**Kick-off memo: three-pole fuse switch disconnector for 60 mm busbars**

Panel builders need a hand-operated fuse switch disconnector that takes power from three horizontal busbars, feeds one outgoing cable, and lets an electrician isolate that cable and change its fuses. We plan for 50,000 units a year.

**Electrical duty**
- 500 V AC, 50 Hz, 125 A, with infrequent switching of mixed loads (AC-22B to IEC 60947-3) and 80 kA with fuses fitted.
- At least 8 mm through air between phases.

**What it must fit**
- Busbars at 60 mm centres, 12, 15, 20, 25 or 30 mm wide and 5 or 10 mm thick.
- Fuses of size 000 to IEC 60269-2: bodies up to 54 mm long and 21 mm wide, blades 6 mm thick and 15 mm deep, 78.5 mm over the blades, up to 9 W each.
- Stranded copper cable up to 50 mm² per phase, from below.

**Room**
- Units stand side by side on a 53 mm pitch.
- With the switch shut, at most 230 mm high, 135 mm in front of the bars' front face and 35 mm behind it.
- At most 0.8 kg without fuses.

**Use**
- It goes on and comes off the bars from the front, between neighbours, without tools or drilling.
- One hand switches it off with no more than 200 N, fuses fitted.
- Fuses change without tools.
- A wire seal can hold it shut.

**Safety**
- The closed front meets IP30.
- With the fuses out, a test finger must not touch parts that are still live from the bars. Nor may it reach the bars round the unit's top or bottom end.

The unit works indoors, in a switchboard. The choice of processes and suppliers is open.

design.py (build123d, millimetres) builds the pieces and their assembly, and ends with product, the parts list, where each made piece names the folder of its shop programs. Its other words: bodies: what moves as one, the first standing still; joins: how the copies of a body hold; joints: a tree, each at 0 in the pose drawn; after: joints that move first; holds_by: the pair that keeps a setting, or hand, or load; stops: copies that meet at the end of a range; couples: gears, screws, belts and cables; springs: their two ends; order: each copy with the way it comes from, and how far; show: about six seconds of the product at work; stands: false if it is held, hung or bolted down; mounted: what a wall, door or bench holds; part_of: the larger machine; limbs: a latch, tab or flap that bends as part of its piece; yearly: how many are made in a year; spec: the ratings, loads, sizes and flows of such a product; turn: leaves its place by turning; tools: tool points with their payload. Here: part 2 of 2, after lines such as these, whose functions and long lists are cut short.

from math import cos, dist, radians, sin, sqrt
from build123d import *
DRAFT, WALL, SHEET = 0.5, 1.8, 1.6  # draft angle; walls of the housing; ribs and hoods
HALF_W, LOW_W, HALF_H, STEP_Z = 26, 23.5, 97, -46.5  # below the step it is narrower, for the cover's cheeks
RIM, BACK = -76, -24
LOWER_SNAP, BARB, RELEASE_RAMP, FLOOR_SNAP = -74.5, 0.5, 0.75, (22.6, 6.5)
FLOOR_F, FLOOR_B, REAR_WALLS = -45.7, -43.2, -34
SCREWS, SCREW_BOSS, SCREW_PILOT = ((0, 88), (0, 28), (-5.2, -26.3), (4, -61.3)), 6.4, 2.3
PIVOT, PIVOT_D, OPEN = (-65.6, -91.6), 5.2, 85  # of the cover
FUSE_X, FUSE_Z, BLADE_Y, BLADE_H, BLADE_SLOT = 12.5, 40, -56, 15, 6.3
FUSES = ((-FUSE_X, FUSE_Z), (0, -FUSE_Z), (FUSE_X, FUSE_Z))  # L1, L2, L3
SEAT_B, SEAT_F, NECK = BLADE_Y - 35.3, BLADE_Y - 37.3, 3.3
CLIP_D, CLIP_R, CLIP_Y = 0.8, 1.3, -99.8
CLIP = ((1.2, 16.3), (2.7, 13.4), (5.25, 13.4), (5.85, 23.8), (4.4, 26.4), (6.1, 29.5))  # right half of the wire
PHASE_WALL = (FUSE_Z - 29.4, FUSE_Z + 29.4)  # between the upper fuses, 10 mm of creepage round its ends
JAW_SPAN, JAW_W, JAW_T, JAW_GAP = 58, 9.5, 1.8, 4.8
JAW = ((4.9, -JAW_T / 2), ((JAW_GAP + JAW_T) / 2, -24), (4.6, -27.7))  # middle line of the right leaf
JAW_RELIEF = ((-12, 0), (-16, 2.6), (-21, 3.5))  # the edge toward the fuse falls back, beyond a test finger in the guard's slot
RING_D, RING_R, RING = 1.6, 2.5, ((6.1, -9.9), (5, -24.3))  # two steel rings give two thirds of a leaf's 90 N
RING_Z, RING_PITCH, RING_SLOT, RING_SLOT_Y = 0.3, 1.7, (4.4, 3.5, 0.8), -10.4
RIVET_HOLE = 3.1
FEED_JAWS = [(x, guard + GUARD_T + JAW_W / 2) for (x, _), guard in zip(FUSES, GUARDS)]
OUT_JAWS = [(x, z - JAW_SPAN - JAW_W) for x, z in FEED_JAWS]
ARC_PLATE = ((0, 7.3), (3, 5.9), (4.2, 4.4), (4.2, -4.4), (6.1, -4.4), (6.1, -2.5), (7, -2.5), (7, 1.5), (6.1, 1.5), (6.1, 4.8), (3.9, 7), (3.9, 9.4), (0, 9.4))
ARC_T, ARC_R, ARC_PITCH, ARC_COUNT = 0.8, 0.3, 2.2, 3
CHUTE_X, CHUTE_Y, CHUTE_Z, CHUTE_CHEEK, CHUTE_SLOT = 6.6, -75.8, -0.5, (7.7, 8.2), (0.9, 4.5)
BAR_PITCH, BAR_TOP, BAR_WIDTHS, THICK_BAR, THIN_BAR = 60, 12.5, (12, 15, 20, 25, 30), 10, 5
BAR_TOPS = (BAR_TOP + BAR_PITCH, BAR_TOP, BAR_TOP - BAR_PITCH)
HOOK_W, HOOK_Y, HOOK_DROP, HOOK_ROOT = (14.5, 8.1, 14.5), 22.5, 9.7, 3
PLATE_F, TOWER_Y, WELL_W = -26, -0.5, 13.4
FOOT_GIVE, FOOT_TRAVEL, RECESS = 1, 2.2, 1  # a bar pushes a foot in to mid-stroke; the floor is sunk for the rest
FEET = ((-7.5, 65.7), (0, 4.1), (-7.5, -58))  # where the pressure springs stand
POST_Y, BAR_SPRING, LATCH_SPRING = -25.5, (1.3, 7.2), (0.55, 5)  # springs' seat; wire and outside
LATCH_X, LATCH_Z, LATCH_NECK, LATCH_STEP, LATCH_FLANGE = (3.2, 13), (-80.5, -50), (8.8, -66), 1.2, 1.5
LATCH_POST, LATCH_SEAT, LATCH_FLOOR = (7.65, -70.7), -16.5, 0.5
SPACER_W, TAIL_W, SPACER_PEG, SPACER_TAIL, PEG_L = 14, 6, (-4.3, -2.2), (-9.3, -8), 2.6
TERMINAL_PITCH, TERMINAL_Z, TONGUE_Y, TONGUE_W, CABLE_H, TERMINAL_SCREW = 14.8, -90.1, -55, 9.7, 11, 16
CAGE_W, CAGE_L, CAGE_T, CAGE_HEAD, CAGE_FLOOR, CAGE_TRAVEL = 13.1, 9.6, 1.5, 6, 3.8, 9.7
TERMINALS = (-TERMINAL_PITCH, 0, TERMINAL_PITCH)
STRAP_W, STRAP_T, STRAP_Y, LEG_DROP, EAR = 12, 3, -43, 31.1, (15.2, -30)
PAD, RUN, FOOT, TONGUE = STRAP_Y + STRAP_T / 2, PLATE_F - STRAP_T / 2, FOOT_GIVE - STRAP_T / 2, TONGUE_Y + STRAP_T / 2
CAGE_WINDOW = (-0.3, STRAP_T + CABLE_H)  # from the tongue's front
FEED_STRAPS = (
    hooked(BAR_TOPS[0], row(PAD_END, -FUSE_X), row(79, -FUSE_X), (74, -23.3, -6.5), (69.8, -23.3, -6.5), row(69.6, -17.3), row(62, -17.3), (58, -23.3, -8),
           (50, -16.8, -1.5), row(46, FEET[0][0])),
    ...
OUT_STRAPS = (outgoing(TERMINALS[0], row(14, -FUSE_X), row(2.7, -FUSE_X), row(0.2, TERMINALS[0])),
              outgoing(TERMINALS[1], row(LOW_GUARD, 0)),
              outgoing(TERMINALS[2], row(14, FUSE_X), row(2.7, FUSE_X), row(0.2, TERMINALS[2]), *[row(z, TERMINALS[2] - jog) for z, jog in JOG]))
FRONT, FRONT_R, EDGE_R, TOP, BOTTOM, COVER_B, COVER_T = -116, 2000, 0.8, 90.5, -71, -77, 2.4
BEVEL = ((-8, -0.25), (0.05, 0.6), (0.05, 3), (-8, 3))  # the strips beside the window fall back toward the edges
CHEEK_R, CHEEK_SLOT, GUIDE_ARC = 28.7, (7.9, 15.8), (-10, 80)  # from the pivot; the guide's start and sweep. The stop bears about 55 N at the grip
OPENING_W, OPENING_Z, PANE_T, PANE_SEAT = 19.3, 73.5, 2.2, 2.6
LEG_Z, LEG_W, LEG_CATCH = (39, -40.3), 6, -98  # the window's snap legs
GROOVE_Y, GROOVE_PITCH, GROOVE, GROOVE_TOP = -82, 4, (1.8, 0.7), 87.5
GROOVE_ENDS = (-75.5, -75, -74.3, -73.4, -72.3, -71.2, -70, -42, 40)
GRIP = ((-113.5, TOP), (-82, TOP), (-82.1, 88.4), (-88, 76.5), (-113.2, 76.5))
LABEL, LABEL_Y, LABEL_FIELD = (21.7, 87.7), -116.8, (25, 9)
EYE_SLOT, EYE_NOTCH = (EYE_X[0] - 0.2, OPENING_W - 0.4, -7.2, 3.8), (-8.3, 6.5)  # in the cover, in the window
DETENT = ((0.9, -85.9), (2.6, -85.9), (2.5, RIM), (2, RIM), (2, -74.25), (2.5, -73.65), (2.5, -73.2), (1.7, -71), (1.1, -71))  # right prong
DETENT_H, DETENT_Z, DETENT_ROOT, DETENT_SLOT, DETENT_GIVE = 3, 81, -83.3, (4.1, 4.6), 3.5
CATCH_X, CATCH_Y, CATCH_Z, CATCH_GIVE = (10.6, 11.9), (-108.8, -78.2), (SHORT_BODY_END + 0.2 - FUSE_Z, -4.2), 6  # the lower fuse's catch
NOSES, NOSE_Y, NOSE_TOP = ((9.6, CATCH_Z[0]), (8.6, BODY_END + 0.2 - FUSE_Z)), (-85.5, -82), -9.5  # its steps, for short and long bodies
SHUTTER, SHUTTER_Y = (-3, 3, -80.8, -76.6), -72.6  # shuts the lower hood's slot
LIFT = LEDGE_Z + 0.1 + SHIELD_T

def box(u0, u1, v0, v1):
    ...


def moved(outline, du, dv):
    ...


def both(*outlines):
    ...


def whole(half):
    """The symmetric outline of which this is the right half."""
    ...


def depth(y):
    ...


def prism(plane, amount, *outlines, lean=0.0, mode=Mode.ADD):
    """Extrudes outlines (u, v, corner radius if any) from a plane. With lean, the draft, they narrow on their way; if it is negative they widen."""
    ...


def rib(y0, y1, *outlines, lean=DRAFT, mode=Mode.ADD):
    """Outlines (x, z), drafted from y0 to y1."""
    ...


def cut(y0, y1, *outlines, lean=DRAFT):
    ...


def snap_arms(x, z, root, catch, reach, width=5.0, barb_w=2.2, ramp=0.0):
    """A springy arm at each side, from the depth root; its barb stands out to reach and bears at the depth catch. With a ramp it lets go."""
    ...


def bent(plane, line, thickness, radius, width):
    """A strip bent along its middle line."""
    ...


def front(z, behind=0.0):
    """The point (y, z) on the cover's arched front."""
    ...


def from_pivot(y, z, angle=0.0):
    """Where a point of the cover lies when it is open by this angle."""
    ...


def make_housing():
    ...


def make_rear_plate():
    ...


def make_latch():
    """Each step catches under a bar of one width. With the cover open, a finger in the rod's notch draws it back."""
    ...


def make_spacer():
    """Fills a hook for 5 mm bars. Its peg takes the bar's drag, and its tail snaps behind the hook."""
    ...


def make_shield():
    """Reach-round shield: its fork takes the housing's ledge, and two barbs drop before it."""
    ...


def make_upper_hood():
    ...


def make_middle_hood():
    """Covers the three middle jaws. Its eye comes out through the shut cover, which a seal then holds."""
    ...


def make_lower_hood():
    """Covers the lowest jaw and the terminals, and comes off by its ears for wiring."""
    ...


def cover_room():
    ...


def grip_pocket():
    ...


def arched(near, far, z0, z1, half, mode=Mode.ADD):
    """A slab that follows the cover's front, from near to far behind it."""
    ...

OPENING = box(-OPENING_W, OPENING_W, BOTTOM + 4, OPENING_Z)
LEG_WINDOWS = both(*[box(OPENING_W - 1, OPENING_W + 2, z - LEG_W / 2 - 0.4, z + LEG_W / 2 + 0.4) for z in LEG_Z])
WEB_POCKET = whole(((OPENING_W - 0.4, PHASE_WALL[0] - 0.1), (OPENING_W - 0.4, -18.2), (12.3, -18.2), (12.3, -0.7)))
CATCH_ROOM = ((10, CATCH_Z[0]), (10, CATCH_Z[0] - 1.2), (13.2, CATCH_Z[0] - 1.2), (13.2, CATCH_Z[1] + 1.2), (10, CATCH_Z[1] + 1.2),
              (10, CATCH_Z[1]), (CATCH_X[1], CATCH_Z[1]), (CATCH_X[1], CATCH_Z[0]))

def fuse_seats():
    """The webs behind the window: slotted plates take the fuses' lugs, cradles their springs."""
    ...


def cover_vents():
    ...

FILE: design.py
def make_cover():
    play, (floor, ceiling) = PIVOT_D / 2 + 0.15, CHEEK_SLOT
    heel, crown = from_pivot(CHEEK_R, 0, -11), from_pivot(CHEEK_R, 0, 69)
    with BuildPart() as cover:
        # Side outline with the cheek: a notch for the pivot, a slot for the stop rib
        with BuildSketch(Plane.YZ) as side:
            with BuildLine():
                ThreePointArc(front(TOP - 0.7), front(0), front(BOTTOM))
                ThreePointArc(front(BOTTOM), (-93.4, -75.8), (COVER_B, -77.7))
                Polyline((COVER_B, -77.7), (COVER_B, PIVOT[1] + ceiling), from_pivot(3.5, ceiling))
                ThreePointArc(from_pivot(3.5, ceiling), from_pivot(10.2, 12.8), from_pivot(13.4, floor + 1.8))
                RadiusArc(from_pivot(13.4, floor + 1.8), from_pivot(12.5, floor), 1.1)
                Polyline(from_pivot(12.5, floor), from_pivot(-0.8, floor), from_pivot(-2.6, 5), from_pivot(-2.6, play), from_pivot(0, play))
                ThreePointArc(from_pivot(0, play), from_pivot(play, 0), from_pivot(0, -play))
                Polyline(from_pivot(0, -play), from_pivot(-2.6, -play), from_pivot(-2.6, -4.3), from_pivot(-1, -5.4), heel)
                ThreePointArc(heel, from_pivot(CHEEK_R, 0), crown)
                FilletPolyline(crown, (-60.6, -63), (-60.6, STEP_Z - 0.5), (COVER_B, STEP_Z - 0.5), radius=2.5)
                Polyline((COVER_B, STEP_Z - 0.5), (COVER_B, 81), (RIM, 81), (RIM, TOP), front(TOP, 0.7), front(TOP - 0.7))
            make_face()
        extrude(amount=HALF_W, both=True)
        with BuildPart(mode=Mode.SUBTRACT):  # bevels and rounds the front's two long edges
            for z in (BOTTOM - 2, (BOTTOM + TOP) / 2, TOP + 2):
                with BuildSketch(Plane.XY.offset(z).shift_origin((HALF_W, *front(z)))) as edge:
                    Polygon(*box(-7, 1, -1, 2), align=None)
                    Polygon(*BEVEL, align=None, mode=Mode.SUBTRACT)
                    fillet(edge.vertices().sort_by_distance((*BEVEL[1], 0))[0], EDGE_R)
            loft()
            mirror(about=Plane.YZ)
        add(cover_room(), mode=Mode.SUBTRACT)
        # Detent: two prongs that centre themselves in the upper hood's slot and click behind it
        with BuildPart():
            rib(DETENT[0][1], DETENT[-1][1], box(-4, 4, DETENT_Z - DETENT_H / 2, DETENT_Z + DETENT_H / 2))
            add(Compound(prism(Plane.XY.offset(DETENT_Z - DETENT_H), 2 * DETENT_H, *both(DETENT), mode=Mode.PRIVATE).solids()), mode=Mode.INTERSECT)
        # Grip: a pocket, teeth on its bar, a label panel with a sunk field
        add(grip_pocket(), mode=Mode.SUBTRACT)
        prism(Plane.XY.offset(GRIP[-1][1]), TOP - GRIP[-1][1], *[box(x - 1, x + 1, GRIP[0][0] - 0.5, GRIP[0][0] + 1) for x in range(-20, 21, 5)], lean=DRAFT)
        rib(FRONT + 1, LABEL_Y, box(-LABEL[0], LABEL[0], OPENING_Z, LABEL[1]), lean=0)
        chamfer(cover.faces().sort_by(Axis.Y)[0].edges(), 0.4)
        cut(FRONT + 1, LABEL_Y, box(-OPENING_W, OPENING_W, LABEL[1], TOP), lean=0)
        cut(LABEL_Y, LABEL_Y + 0.2, moved(box(-LABEL_FIELD[0] / 2, LABEL_FIELD[0] / 2, 0, LABEL_FIELD[1]), 0, OPENING_Z + 3), lean=0)
        # Window opening between two inner walls, the fuse seats, cored from behind, and a slot for the sealing eye
        with BuildPart():
            rib(SEAT_B, FRONT, *both(box(OPENING_W - 1, OPENING_W + 1.5, BOTTOM + 3.3, OPENING_Z + 1.5)), lean=-DRAFT)
            arched(1, 40, BOTTOM, TOP, HALF_W, Mode.INTERSECT)
        cut(LABEL_Y, SEAT_B, OPENING)
        arched(-1, PANE_SEAT, BOTTOM - 1, OPENING[0][1] + 0.5, OPENING_W + 0.2, Mode.SUBTRACT)
        add(fuse_seats())
        cut(SEAT_B, CATCH_Y[0], WEB_POCKET)
        cut(SEAT_B, -105.6, *both(box(7.4, OPENING_W - 0.4, -66, -52.8)))
        cut(SEAT_B, LEG_CATCH, *LEG_WINDOWS)
        rib(SEAT_B, SEAT_B + 9, box(0.75, 1.75, *PHASE_WALL))  # laps the housing's wall between the upper fuses
        cut(CATCH_Y[0], FRONT, box(*EYE_SLOT), lean=-DRAFT)
        # The lowest jaw pushes its fuse upward on closing: a strip of the bay's wall springs over that fuse's end. Its flat end is a finger pad
        cut(SEAT_B, CATCH_Y[0], CATCH_ROOM)
        rib(SEAT_B, CATCH_Y[1], box(*CATCH_X, *CATCH_Z))
        with BuildPart():
            rib(SEAT_B, NOSE_Y[1], *[box(x, CATCH_X[1] - 0.3, z, NOSE_TOP) for x, z in NOSES])
            prism(Plane.XY, -FUSE_Z, ((NOSES[1][0], NOSE_Y[0]), (CATCH_X[0] + 0.2, NOSE_Y[1]), (NOSES[1][0], NOSE_Y[1])), mode=Mode.SUBTRACT)
        rib(COVER_B - 1.5, SHUTTER_Y, box(*SHUTTER))
        # Side ribs, with vents in the grooves between them
        with BuildPart(mode=Mode.SUBTRACT):
            with BuildSketch(Plane.YZ.offset(HALF_W)):
                for k, end in enumerate(GROOVE_ENDS):
                    with Locations((GROOVE_Y - k * GROOVE_PITCH + 0.4 * (k == 8), (GROOVE_TOP + end) / 2)):
                        SlotOverall(GROOVE_TOP - end, GROOVE[0], rotation=90)
            extrude(amount=-GROOVE[1])
            prism(Plane.YZ.offset(HALF_W), -COVER_T - 0.3, *cover_vents())
            mirror(about=Plane.YZ)
    return cover.part


def make_window():
    half = OPENING_W - 0.4
    with BuildPart() as window:
        arched(PANE_SEAT - PANE_T, PANE_SEAT, BOTTOM, OPENING_Z - 0.3, half)
        cut(FRONT, SEAT_F, box(EYE_SLOT[0], HALF_W, *EYE_NOTCH), lean=0)
        for z in LEG_Z:
            snap_arms(half, z, front(z, PANE_SEAT - 0.5)[0], LEG_CATCH + 0.05, OPENING_W - 0.15 + BARB, LEG_W, LEG_W - 1)
    return window.part


def make_strap(line, rows, jaw):
    plan = [(left, z) for z, left, _ in rows] + [(right, z) for z, _, right in reversed(rows)]
    with BuildPart() as strap:
        bent(Plane.YZ, line, STRAP_T, STRAP_T, 2 * HALF_W)
        with BuildPart(mode=Mode.INTERSECT):
            if line[-1][1] > line[-2][1]:  # the foot turns back up; ears on its leg stop it on the rear plate
                z, left, right = rows[-1]
                x, leg = (left + right) / 2, line[1][1]
                rib(TONGUE_Y, EAR[1], plan, box(left, right, leg - STRAP_T, z), lean=0)
                rib(EAR[1], PLATE_F, box(x - EAR[0] / 2, x + EAR[0] / 2, leg - STRAP_T, leg + STRAP_T), lean=0)
                rib(PLATE_F, THIN_BAR, box(left, right, -HALF_H, HALF_H), lean=0)
            else:
                rib(TONGUE_Y - 1, THIN_BAR, plan, lean=0)
        with Locations(depth(line[0][0]).location * Pos(*jaw)):
            Cylinder(RIVET_HOLE / 2, STRAP_T, mode=Mode.SUBTRACT)
    return strap.part


def make_feed_strap(phase):
    return make_strap(*FEED_STRAPS[phase], FEED_JAWS[phase])


def make_outgoing_strap(phase):
    return make_strap(*OUT_STRAPS[phase], OUT_JAWS[phase])


def make_jaw():
    with BuildPart() as jaw:
        bent(Plane.XY, whole(JAW), JAW_T, JAW_T, JAW_W)
        with BuildSketch(Plane.YZ):
            with Locations((RING_SLOT_Y, RING_Z)):
                RectangleRounded(*RING_SLOT)
            Polygon(*moved((*JAW_RELIEF, (-30, JAW_RELIEF[-1][1]), (-30, 0)), 0, -JAW_W / 2), align=None)
        extrude(amount=JAW_W, both=True, mode=Mode.SUBTRACT)
        with Locations(Plane.XZ):
            Cylinder(RIVET_HOLE / 2, 2 * JAW_T, mode=Mode.SUBTRACT)
    return jaw.part


def make_wire(plane, half, d, radius):
    with BuildPart() as wire:
        with BuildLine(plane) as path:
            FilletPolyline(*whole(half), radius=radius)
        with BuildSketch(Plane(path.wire() @ 0, z_dir=path.wire() % 0)):
            Circle(d / 2)
        sweep(path=path.wire())
    return wire.part


def make_contact_spring():
    return make_wire(Plane.XY, RING, RING_D, RING_R)


def make_fuse_spring():
    return make_wire(Plane.XZ, CLIP, CLIP_D, CLIP_R)


def make_arc_plate():
    with BuildPart() as plate:
        with BuildSketch(Plane.XZ) as outline:
            Polygon(*whole(ARC_PLATE), align=None)
            fillet(outline.vertices(), ARC_R)
        extrude(amount=ARC_T / 2, both=True)
    return plate.part


def make_chute_cheek():
    with BuildPart() as cheek:
        with BuildSketch(Plane.YZ):
            Rectangle(*CHUTE_CHEEK)
            with GridLocations(ARC_PITCH, 0, ARC_COUNT, 1):
                Rectangle(*CHUTE_SLOT, mode=Mode.SUBTRACT)
        extrude(amount=ARC_T / 2, both=True)
    return cheek.part


# The head tapers, as its pocket does
CAGE = whole(((CAGE_W / 2 - 0.3, CAGE_WINDOW[0] - CAGE_HEAD, 1), (CAGE_W / 2, CAGE_WINDOW[0] - 1), (CAGE_W / 2, CAGE_WINDOW[1] + CAGE_FLOOR, 1)))
CAGE_HOLE = [(*corner, 0.6) for corner in box(CAGE_T - CAGE_W / 2, CAGE_W / 2 - CAGE_T, *CAGE_WINDOW)]


def make_terminal_frame():
    """A closed frame, with one diameter of M6 thread in its head."""
    with BuildPart() as frame:
        prism(Plane.XY.offset(-CAGE_L / 2), CAGE_L, CAGE)
        prism(Plane.XY.offset(-CAGE_L / 2), CAGE_L, CAGE_HOLE, mode=Mode.SUBTRACT)
        with Locations(Plane.XZ):
            Cylinder(3, 3 * CAGE_HEAD, mode=Mode.SUBTRACT)
    return frame.part


BAR_SPRING_L, LATCH_SPRING_L = FOOT_GIVE - STRAP_T - POST_Y, LATCH_FLOOR - LATCH_SEAT


def make_coil(wire, outer, length):
    with BuildPart() as coil:
        with BuildSketch():
            Circle(outer / 2)
            Circle(outer / 2 - wire, mode=Mode.SUBTRACT)
        extrude(amount=length)
    return coil.part


def make_rivet():
    grip = STRAP_T + JAW_T
    with BuildPart() as rivet:
        with BuildSketch(Plane.XZ):
            with BuildLine():
                RadiusArc((0, 1.8), (2.6, 0), 2.8)
                Polyline((2.6, 0), (1.5, 0), (1.5, -grip), (2.6, -grip))
                RadiusArc((2.6, -grip), (0, -grip - 1.8), 2.8)
                Line((0, -grip - 1.8), (0, 1.8))
            make_face()
        revolve()
    return rivet.part


def make_terminal_screw():
    with BuildPart() as screw:
        Cylinder(3, TERMINAL_SCREW, align=(Align.CENTER, Align.CENTER, Align.MAX))
        chamfer(screw.edges().sort_by(Axis.Z)[0], 0.6)
        with BuildSketch():
            RegularPolygon(1.5, 6, major_radius=False)
        extrude(amount=-3.5, mode=Mode.SUBTRACT)
    return screw.part


def make_housing_screw():
    with BuildPart() as screw:
        with BuildSketch(Plane.XZ):
            Polygon((0, -13), (0.3, -13), (1.45, -10.7), (1.45, 0), (2.75, 0), (2.75, 1.4), (1.8, 2.4), (0, 2.4), align=None)
        revolve()
        prism(Plane.XY.offset(2.4), -1.5, box(-1.4, 1.4, -0.35, 0.35), box(-0.35, 0.35, -1.4, 1.4), mode=Mode.SUBTRACT)
    return screw.part


def at(x=0.0, y=0.0, z=0.0):
    """A place in the unit, which stands on its lower shield."""
    return x, y, z + LIFT


def on_latch(y):
    """A place on the axis of the latch's spring."""
    return at(LATCH_POST[0], y, LATCH_POST[1])


if __name__ == "__main__":
    unit, forward, rearward = Pos(at()), Rot(X=90), Rot(X=-90)
    pads = [Pos(at(x, line[0][0] - STRAP_T / 2, z)) * Rot(Y=0 if (x, z) in FEED_JAWS else 180) for (x, z), (line, _) in zip(FEED_JAWS + OUT_JAWS, FEED_STRAPS + OUT_STRAPS)]
    shield, spacer, jaw, ring, rivet, clip = make_shield(), make_spacer(), make_jaw(), make_contact_spring(), make_rivet(), make_fuse_spring()
    arc_plate, frame, terminal_screw, housing_screw = make_arc_plate(), make_terminal_frame(), make_terminal_screw(), make_housing_screw()
    bar_spring, chute_cheek = make_coil(*BAR_SPRING, BAR_SPRING_L), make_chute_cheek()
    assembly = Compound(children=[
        unit * make_housing(),  # Housing-1
        unit * make_rear_plate(),  # Rear plate-1
        *[Pos(at(x, BACK, z)) * rearward * housing_screw for x, z in SCREWS],  # Housing screw
        unit * make_feed_strap(0),  # Feed strap L1-1
        unit * make_feed_strap(1),  # Feed strap L2-1
        unit * make_feed_strap(2),  # Feed strap L3-1
        unit * make_outgoing_strap(0),  # Outgoing strap L1-1
        unit * make_outgoing_strap(1),  # Outgoing strap L2-1
        unit * make_outgoing_strap(2),  # Outgoing strap L3-1
        *[pad * jaw for pad in pads],  # Contact jaw
        *[pad * Pos(Z=RING_Z + side * RING_PITCH / 2) * ring for pad in pads for side in (-1, 1)],  # Contact spring
        *[pad * Pos(Y=-JAW_T) * forward * rivet for pad in pads],  # Rivet
        *[Pos(at(x, TONGUE_Y, TERMINAL_Z)) * frame for x in TERMINALS],  # Terminal frame
        *[Pos(at(x, TONGUE_Y - TERMINAL_SCREW, TERMINAL_Z)) * forward * terminal_screw for x in TERMINALS],  # Terminal screw
        *[Pos(at(x, POST_Y, z)) * rearward * bar_spring for x, z in FEET],  # Busbar spring
        *[Pos(at(z=top)) * spacer for top in BAR_TOPS],  # Bar spacer
        unit * make_latch(),  # Busbar latch-1
        Pos(on_latch(LATCH_SEAT)) * rearward * make_coil(*LATCH_SPRING, LATCH_SPRING_L),  # Latch spring-1
        unit * make_upper_hood(),  # Upper hood-1
        unit * make_middle_hood(),  # Middle hood-1
        unit * make_lower_hood(),  # Lower hood-1
        *[Pos(at(x, CHUTE_Y + k * ARC_PITCH, z)) * arc_plate for x, z in FEED_JAWS for k in (-1, 0, 1)],  # Arc plate
        *[Pos(at(x + side * CHUTE_X, CHUTE_Y, z + CHUTE_Z)) * chute_cheek for x, z in FEED_JAWS for side in (-1, 1)],  # Chute cheek
        *[unit * Rot(Y=turn) * shield for turn in (0, 180)],  # Shield
        unit * make_cover(),  # Cover-1
        unit * make_window(),  # Window-1
        *[Pos(at(x, CLIP_Y, z)) * clip for x, z in FUSES],  # Fuse spring
    ])

NYLON, COPPER, BLACK, BLUE = "PA6-GF30 V0", "copper ETP", "#333335 plastic", "#8097ab plastic"
STRAPS = [f"{kind} strap L{n}" for kind in ("Feed", "Outgoing") for n in (1, 2, 3)]
MADE = {"Housing": (NYLON, BLACK), "Rear plate": (NYLON, BLACK), "Window": ("PC V0", "clear"), "Chute cheek": ("vulcanised fibre", "#8a3b2a plastic"),
        **dict.fromkeys(("Cover", "Upper hood", "Middle hood", "Lower hood", "Shield", "Busbar latch", "Bar spacer"), (NYLON, BLUE)),
        **dict.fromkeys((*STRAPS, "Contact jaw"), (COPPER, "silver")),
        "Terminal frame": ("sintered steel", "zinc steel"), "Arc plate": ("steel DC01", "zinc steel"),
        **dict.fromkeys(("Contact spring", "Fuse spring"), ("stainless spring steel 301", "stainless steel")),
        **dict.fromkeys(("Busbar spring", "Latch spring"), ("stainless steel 304", "stainless steel"))}
PIECES = {name: {"folder": name.lower().replace(" ", "_"), "material": material, "finish": finish} for name, (material, finish) in MADE.items()}
for name in ("Contact spring", "Fuse spring"):
    PIECES[name]["flexible"] = True
PIECES["Terminal frame"]["threads"] = [{"male": False, "d": 6, "pitch": 1, "from": [0, CAGE_WINDOW[0], 0], "to": [0, CAGE_WINDOW[0] - CAGE_HEAD, 0]}]
AHEAD, BEHIND, THREE, SHORT = [0, -1, 0], [0, 1, 0], (1, 2, 3), (1, 2)


def copies(name, count=3):
    return [f"{name}-{n + 1}" for n in range(count)]


def rings(n):
    return copies("Contact spring", 2 * n)[-2:]


def put(way, travel, *names):
    return {"put": list(names), "from": way, "travel": travel}


def conductor(n):
    """A strap is fitted with its jaw, and its terminal if it has one, and laid in from behind."""
    strap = STRAPS[n - 1]
    steps = [{"put": [f"{strap}-1"]}, put(AHEAD, 10, f"Contact jaw-{n}"), put(AHEAD, 35, f"Rivet-{n}"),
             *[{"put": [name], "in_place": "opened"} for name in rings(n)]]
    if n > 3:
        steps += [put([0, 0, -1], 15, f"Terminal frame-{n - 3}"), put(AHEAD, 20, f"Terminal screw-{n - 3}")]
    return [{"group": strap, "steps": steps}, put(BEHIND, 70, f"@{strap}")]


def chute(n):
    """The plates are stacked between their cheeks, and dropped into their chamber from the front."""
    plates = copies("Arc plate", ARC_COUNT * n)[-ARC_COUNT:]
    steps = [{"put": [f"Chute cheek-{2 * n - 1}"]}, put([1, 0, 0], 5, *plates), put([1, 0, 0], 5, f"Chute cheek-{2 * n}")]
    return [{"group": f"chute {n}", "steps": steps}, put(AHEAD, 25, f"@chute {n}")]


PRONGS = {"right prong": 1, "left prong": -1}
LIFT_OFF = [16.3 * way(radians(OPEN)) for way in (cos, sin)]
product = {
    "name": "NH000 fuse switch disconnector, three-pole, for 60 mm busbars",
    "yearly": 50000,
    "pieces": {**PIECES, "Rivet": {"bought": f"RIVET 3x{STRAP_T + JAW_T:g}", "material": "copper", "finish": "copper"},
               "Terminal screw": {"bought": f"ISO4026 M6x{TERMINAL_SCREW}", "finish": "zinc steel"}, "Housing screw": {"bought": "TAPPING 2.9x13"}},
    "bodies": {"base": ["Housing-1"], "cover": ["Cover-1", "Window-1", *copies("Fuse spring")], "latch": ["Busbar latch-1"],
               **{f"foot {n}": [f"Feed strap L{n}-1", f"Contact jaw-{n}", *rings(n), f"Rivet-{n}"] for n in SHORT},
               **{f"frame {n}": [f"Terminal frame-{n}"] for n in THREE}, **{f"screw {n}": [f"Terminal screw-{n}"] for n in THREE}},
    # The lower hood's barbs are ramps: it is a detent that lets go at about 30 N, and no lasting snap
    "joins": [*[[name, "Housing-1", "snap"] for name in ("Rear plate-1", "Upper hood-1", "Middle hood-1", "Lower hood-1", *copies("Shield", 2))],
              *[[name, "Cover-1", "snap"] for name in ("Window-1", *copies("Fuse spring"))],
              *[[name, "Rear plate-1", "snap"] for name in copies("Bar spacer")],
              *[[f"Contact jaw-{n + 1}", f"{strap}-1", "solder"] for n, strap in enumerate(STRAPS)],  # riveted, then sweated with tin-silver
              *[[name, f"Contact jaw-{n}", "clamp"] for n in range(1, 7) for name in rings(n)]],
    # No hand bends the prongs first: the hood's slot cams them aside. Fully open, the cover lifts off its pivots
    "joints": [{"name": "open", "type": "hinge", "on": "base", "moves": "cover", "at": at(0, *PIVOT), "axis": [1, 0, 0], "range": [0, OPEN],
                "holds_by": ["right prong", "Upper hood-1"], "after": dict.fromkeys(PRONGS, DETENT_GIVE)},
               {"name": "release", "type": "slide", "on": "base", "moves": "latch", "at": on_latch(LATCH_SEAT), "axis": AHEAD,
                "range": [0, PLATE_F - LATCH_FLANGE - REAR_WALLS]},
               # A bar pushes each foot in. The two short straps give as a whole; L3 is long, and only bends
               *[{"name": f"give {n}", "type": "slide", "on": "base", "moves": f"foot {n}", "at": at(x, FOOT, z), "axis": AHEAD, "range": [0, FOOT_TRAVEL]} for n, (x, z) in zip(SHORT, FEET)],
               *[{"name": f"clamp {n}", "type": "slide", "on": "base", "moves": f"frame {n}", "at": at(x, TONGUE_Y, TERMINAL_Z), "axis": AHEAD, "range": [0, CAGE_TRAVEL]}
                 for n, x in zip(THREE, TERMINALS)],
               # A 3 mm key reaches the screws once the cover and the lower hood are off; a cable ends the travel early
               *[{"name": f"tighten {n}", "type": "hinge", "on": "base", "moves": f"screw {n}", "at": at(x, TONGUE_Y, TERMINAL_Z), "axis": BEHIND, "range": [0, 360 * CAGE_TRAVEL]}
                 for n, x in zip(THREE, TERMINALS)]],
    "couples": [{"follows": f"clamp {n}", "drive": f"tighten {n}", "ratio": 1 / 360, "between": [f"Terminal frame-{n}", f"Terminal screw-{n}"]} for n in THREE],
    "limbs": [*[{"name": name, "of": "Cover-1", "box": [[2 * side - 1.8, DETENT_ROOT, DETENT_Z - 1.7], [2 * side + 1.8, -70, DETENT_Z + 1.7]],
                 "at": at(1.75 * side, DETENT_ROOT, DETENT_Z), "axis": [0, 0, side], "range": [0, DETENT_GIVE]} for name, side in PRONGS.items()],
              {"name": "fuse catch", "of": "Cover-1", "box": [[NOSES[1][0] - 0.5, CATCH_Y[0] + 0.3, CATCH_Z[0] - 0.5], [CATCH_X[1] + 0.5, CATCH_Y[1] + 0.5, CATCH_Z[1] + 0.5]],
               "at": at(CATCH_X[1] - 0.6, CATCH_Y[0] + 0.3, sum(CATCH_Z) / 2), "axis": [0, 0, -1], "range": [0, CATCH_GIVE]}],
    "stops": [{"joint": "open", "at": 0, "between": ["Cover-1", "Housing-1"]}, {"joint": "open", "at": OPEN, "between": ["Cover-1", "Housing-1"]},
              {"joint": "release", "at": 0, "between": ["Busbar latch-1", "Rear plate-1"]},
              {"joint": "release", "at": PLATE_F - LATCH_FLANGE - REAR_WALLS, "between": ["Busbar latch-1", "Housing-1"]},
              *[{"joint": f"give {n}", "at": end, "between": [f"Feed strap L{n}-1", stop]} for n in SHORT for end, stop in ((0, "Rear plate-1"), (FOOT_TRAVEL, "Housing-1"))]],
    "springs": [{"copy": "Latch spring-1", "from": ["base", on_latch(LATCH_SEAT)], "to": ["latch", on_latch(LATCH_FLOOR)]},
                *[{"copy": f"Busbar spring-{n}", "from": ["base", at(x, POST_Y, z)], "to": [f"foot {n}", at(x, POST_Y + BAR_SPRING_L, z)]} for n, (x, z) in zip(SHORT, FEET)]],
    "order": [{"put": ["Housing-1"]}, *conductor(4), *conductor(5), *conductor(6),
              put(BEHIND, 20, *copies("Busbar spring"), "Latch spring-1"), *conductor(1), *conductor(2), *conductor(3),
              put(BEHIND, 70, "Busbar latch-1"), put(BEHIND, 55, "Rear plate-1"), put(BEHIND, 55, *copies("Housing screw", len(SCREWS))),
              *chute(1), *chute(2), *chute(3), put(AHEAD, 50, "Upper hood-1"), put(AHEAD, 50, "Middle hood-1"), put(AHEAD, 40, "Lower hood-1"),
              {"group": "cover", "steps": [{"put": ["Cover-1"]}, put(AHEAD, 25, *copies("Fuse spring")), put(AHEAD, 30, "Window-1")]},
              {"put": ["@cover"], "turn": {"at": at(0, *PIVOT), "axis": [1, 0, 0], "angle": OPEN}, "path": [[0, *LIFT_OFF], [0, -50, 0]]},
              {"put": copies("Bar spacer"), "path": [[0, -PEG_L - 0.2, 0], [0, 0, -HOOK_DROP], [0, 25, 0]]}, put(BEHIND, 20, *copies("Shield", 2))],
    "show": [{"move": dict.fromkeys(PRONGS, DETENT_GIVE), "seconds": 0.2}, {"move": {"open": OPEN}, "seconds": 2}, {"move": {"release": 6}, "seconds": 0.7}, {"move": {"release": 0}, "seconds": 0.7},
             {"move": {"open": 0}, "seconds": 2}, {"move": dict.fromkeys(PRONGS, 0), "seconds": 0.2}],
    "stands": False, "mounted": ["Rear plate-1"], "part_of": "switchboard with 60 mm busbars",
    # Fault current and losses hold with three fuses in, IP30 at the closed front; mass and size are those of the empty unit
    "spec": {"volts": 500, "amps": 125, "hz": 50, "ka": 80, "watts_lost": 42, "ip": 30, "grams": 650, "size": [52, 153, 207],
             # The bays are NH000, with the blades and jaws of NH00 but for bodies 21 wide
             "mates": [[f"Contact jaw-{n + 3}", "NH00 base", at(x, BLADE_Y - BLADE_H / 2, z), [0, 0, 1]] for n, (x, z) in zip(THREE, FUSES)]
             + [["Cover-1", "three NH000 links, bodies up to 54 x 21"], ["Rear plate-1", "busbars 12 to 30 x 5 or 10 at 60 centres"]],
             "loads": [{"on": "Housing-1", "newtons": 330, "way": AHEAD, "at": at(0, FLOOR_F, FUSE_Z / 3)},  # pulling three fuses
                       {"joint": "tighten 1", "newton_metres": 4}],
             "work": [{"drive": "tighten 1", "by": "hand", "out": "clamp 1", "travel": CAGE_TRAVEL}],
             "swap": {"pull": AHEAD, "grip": "Cover-1", "release": "open", "live": True, "tools": False}},
}
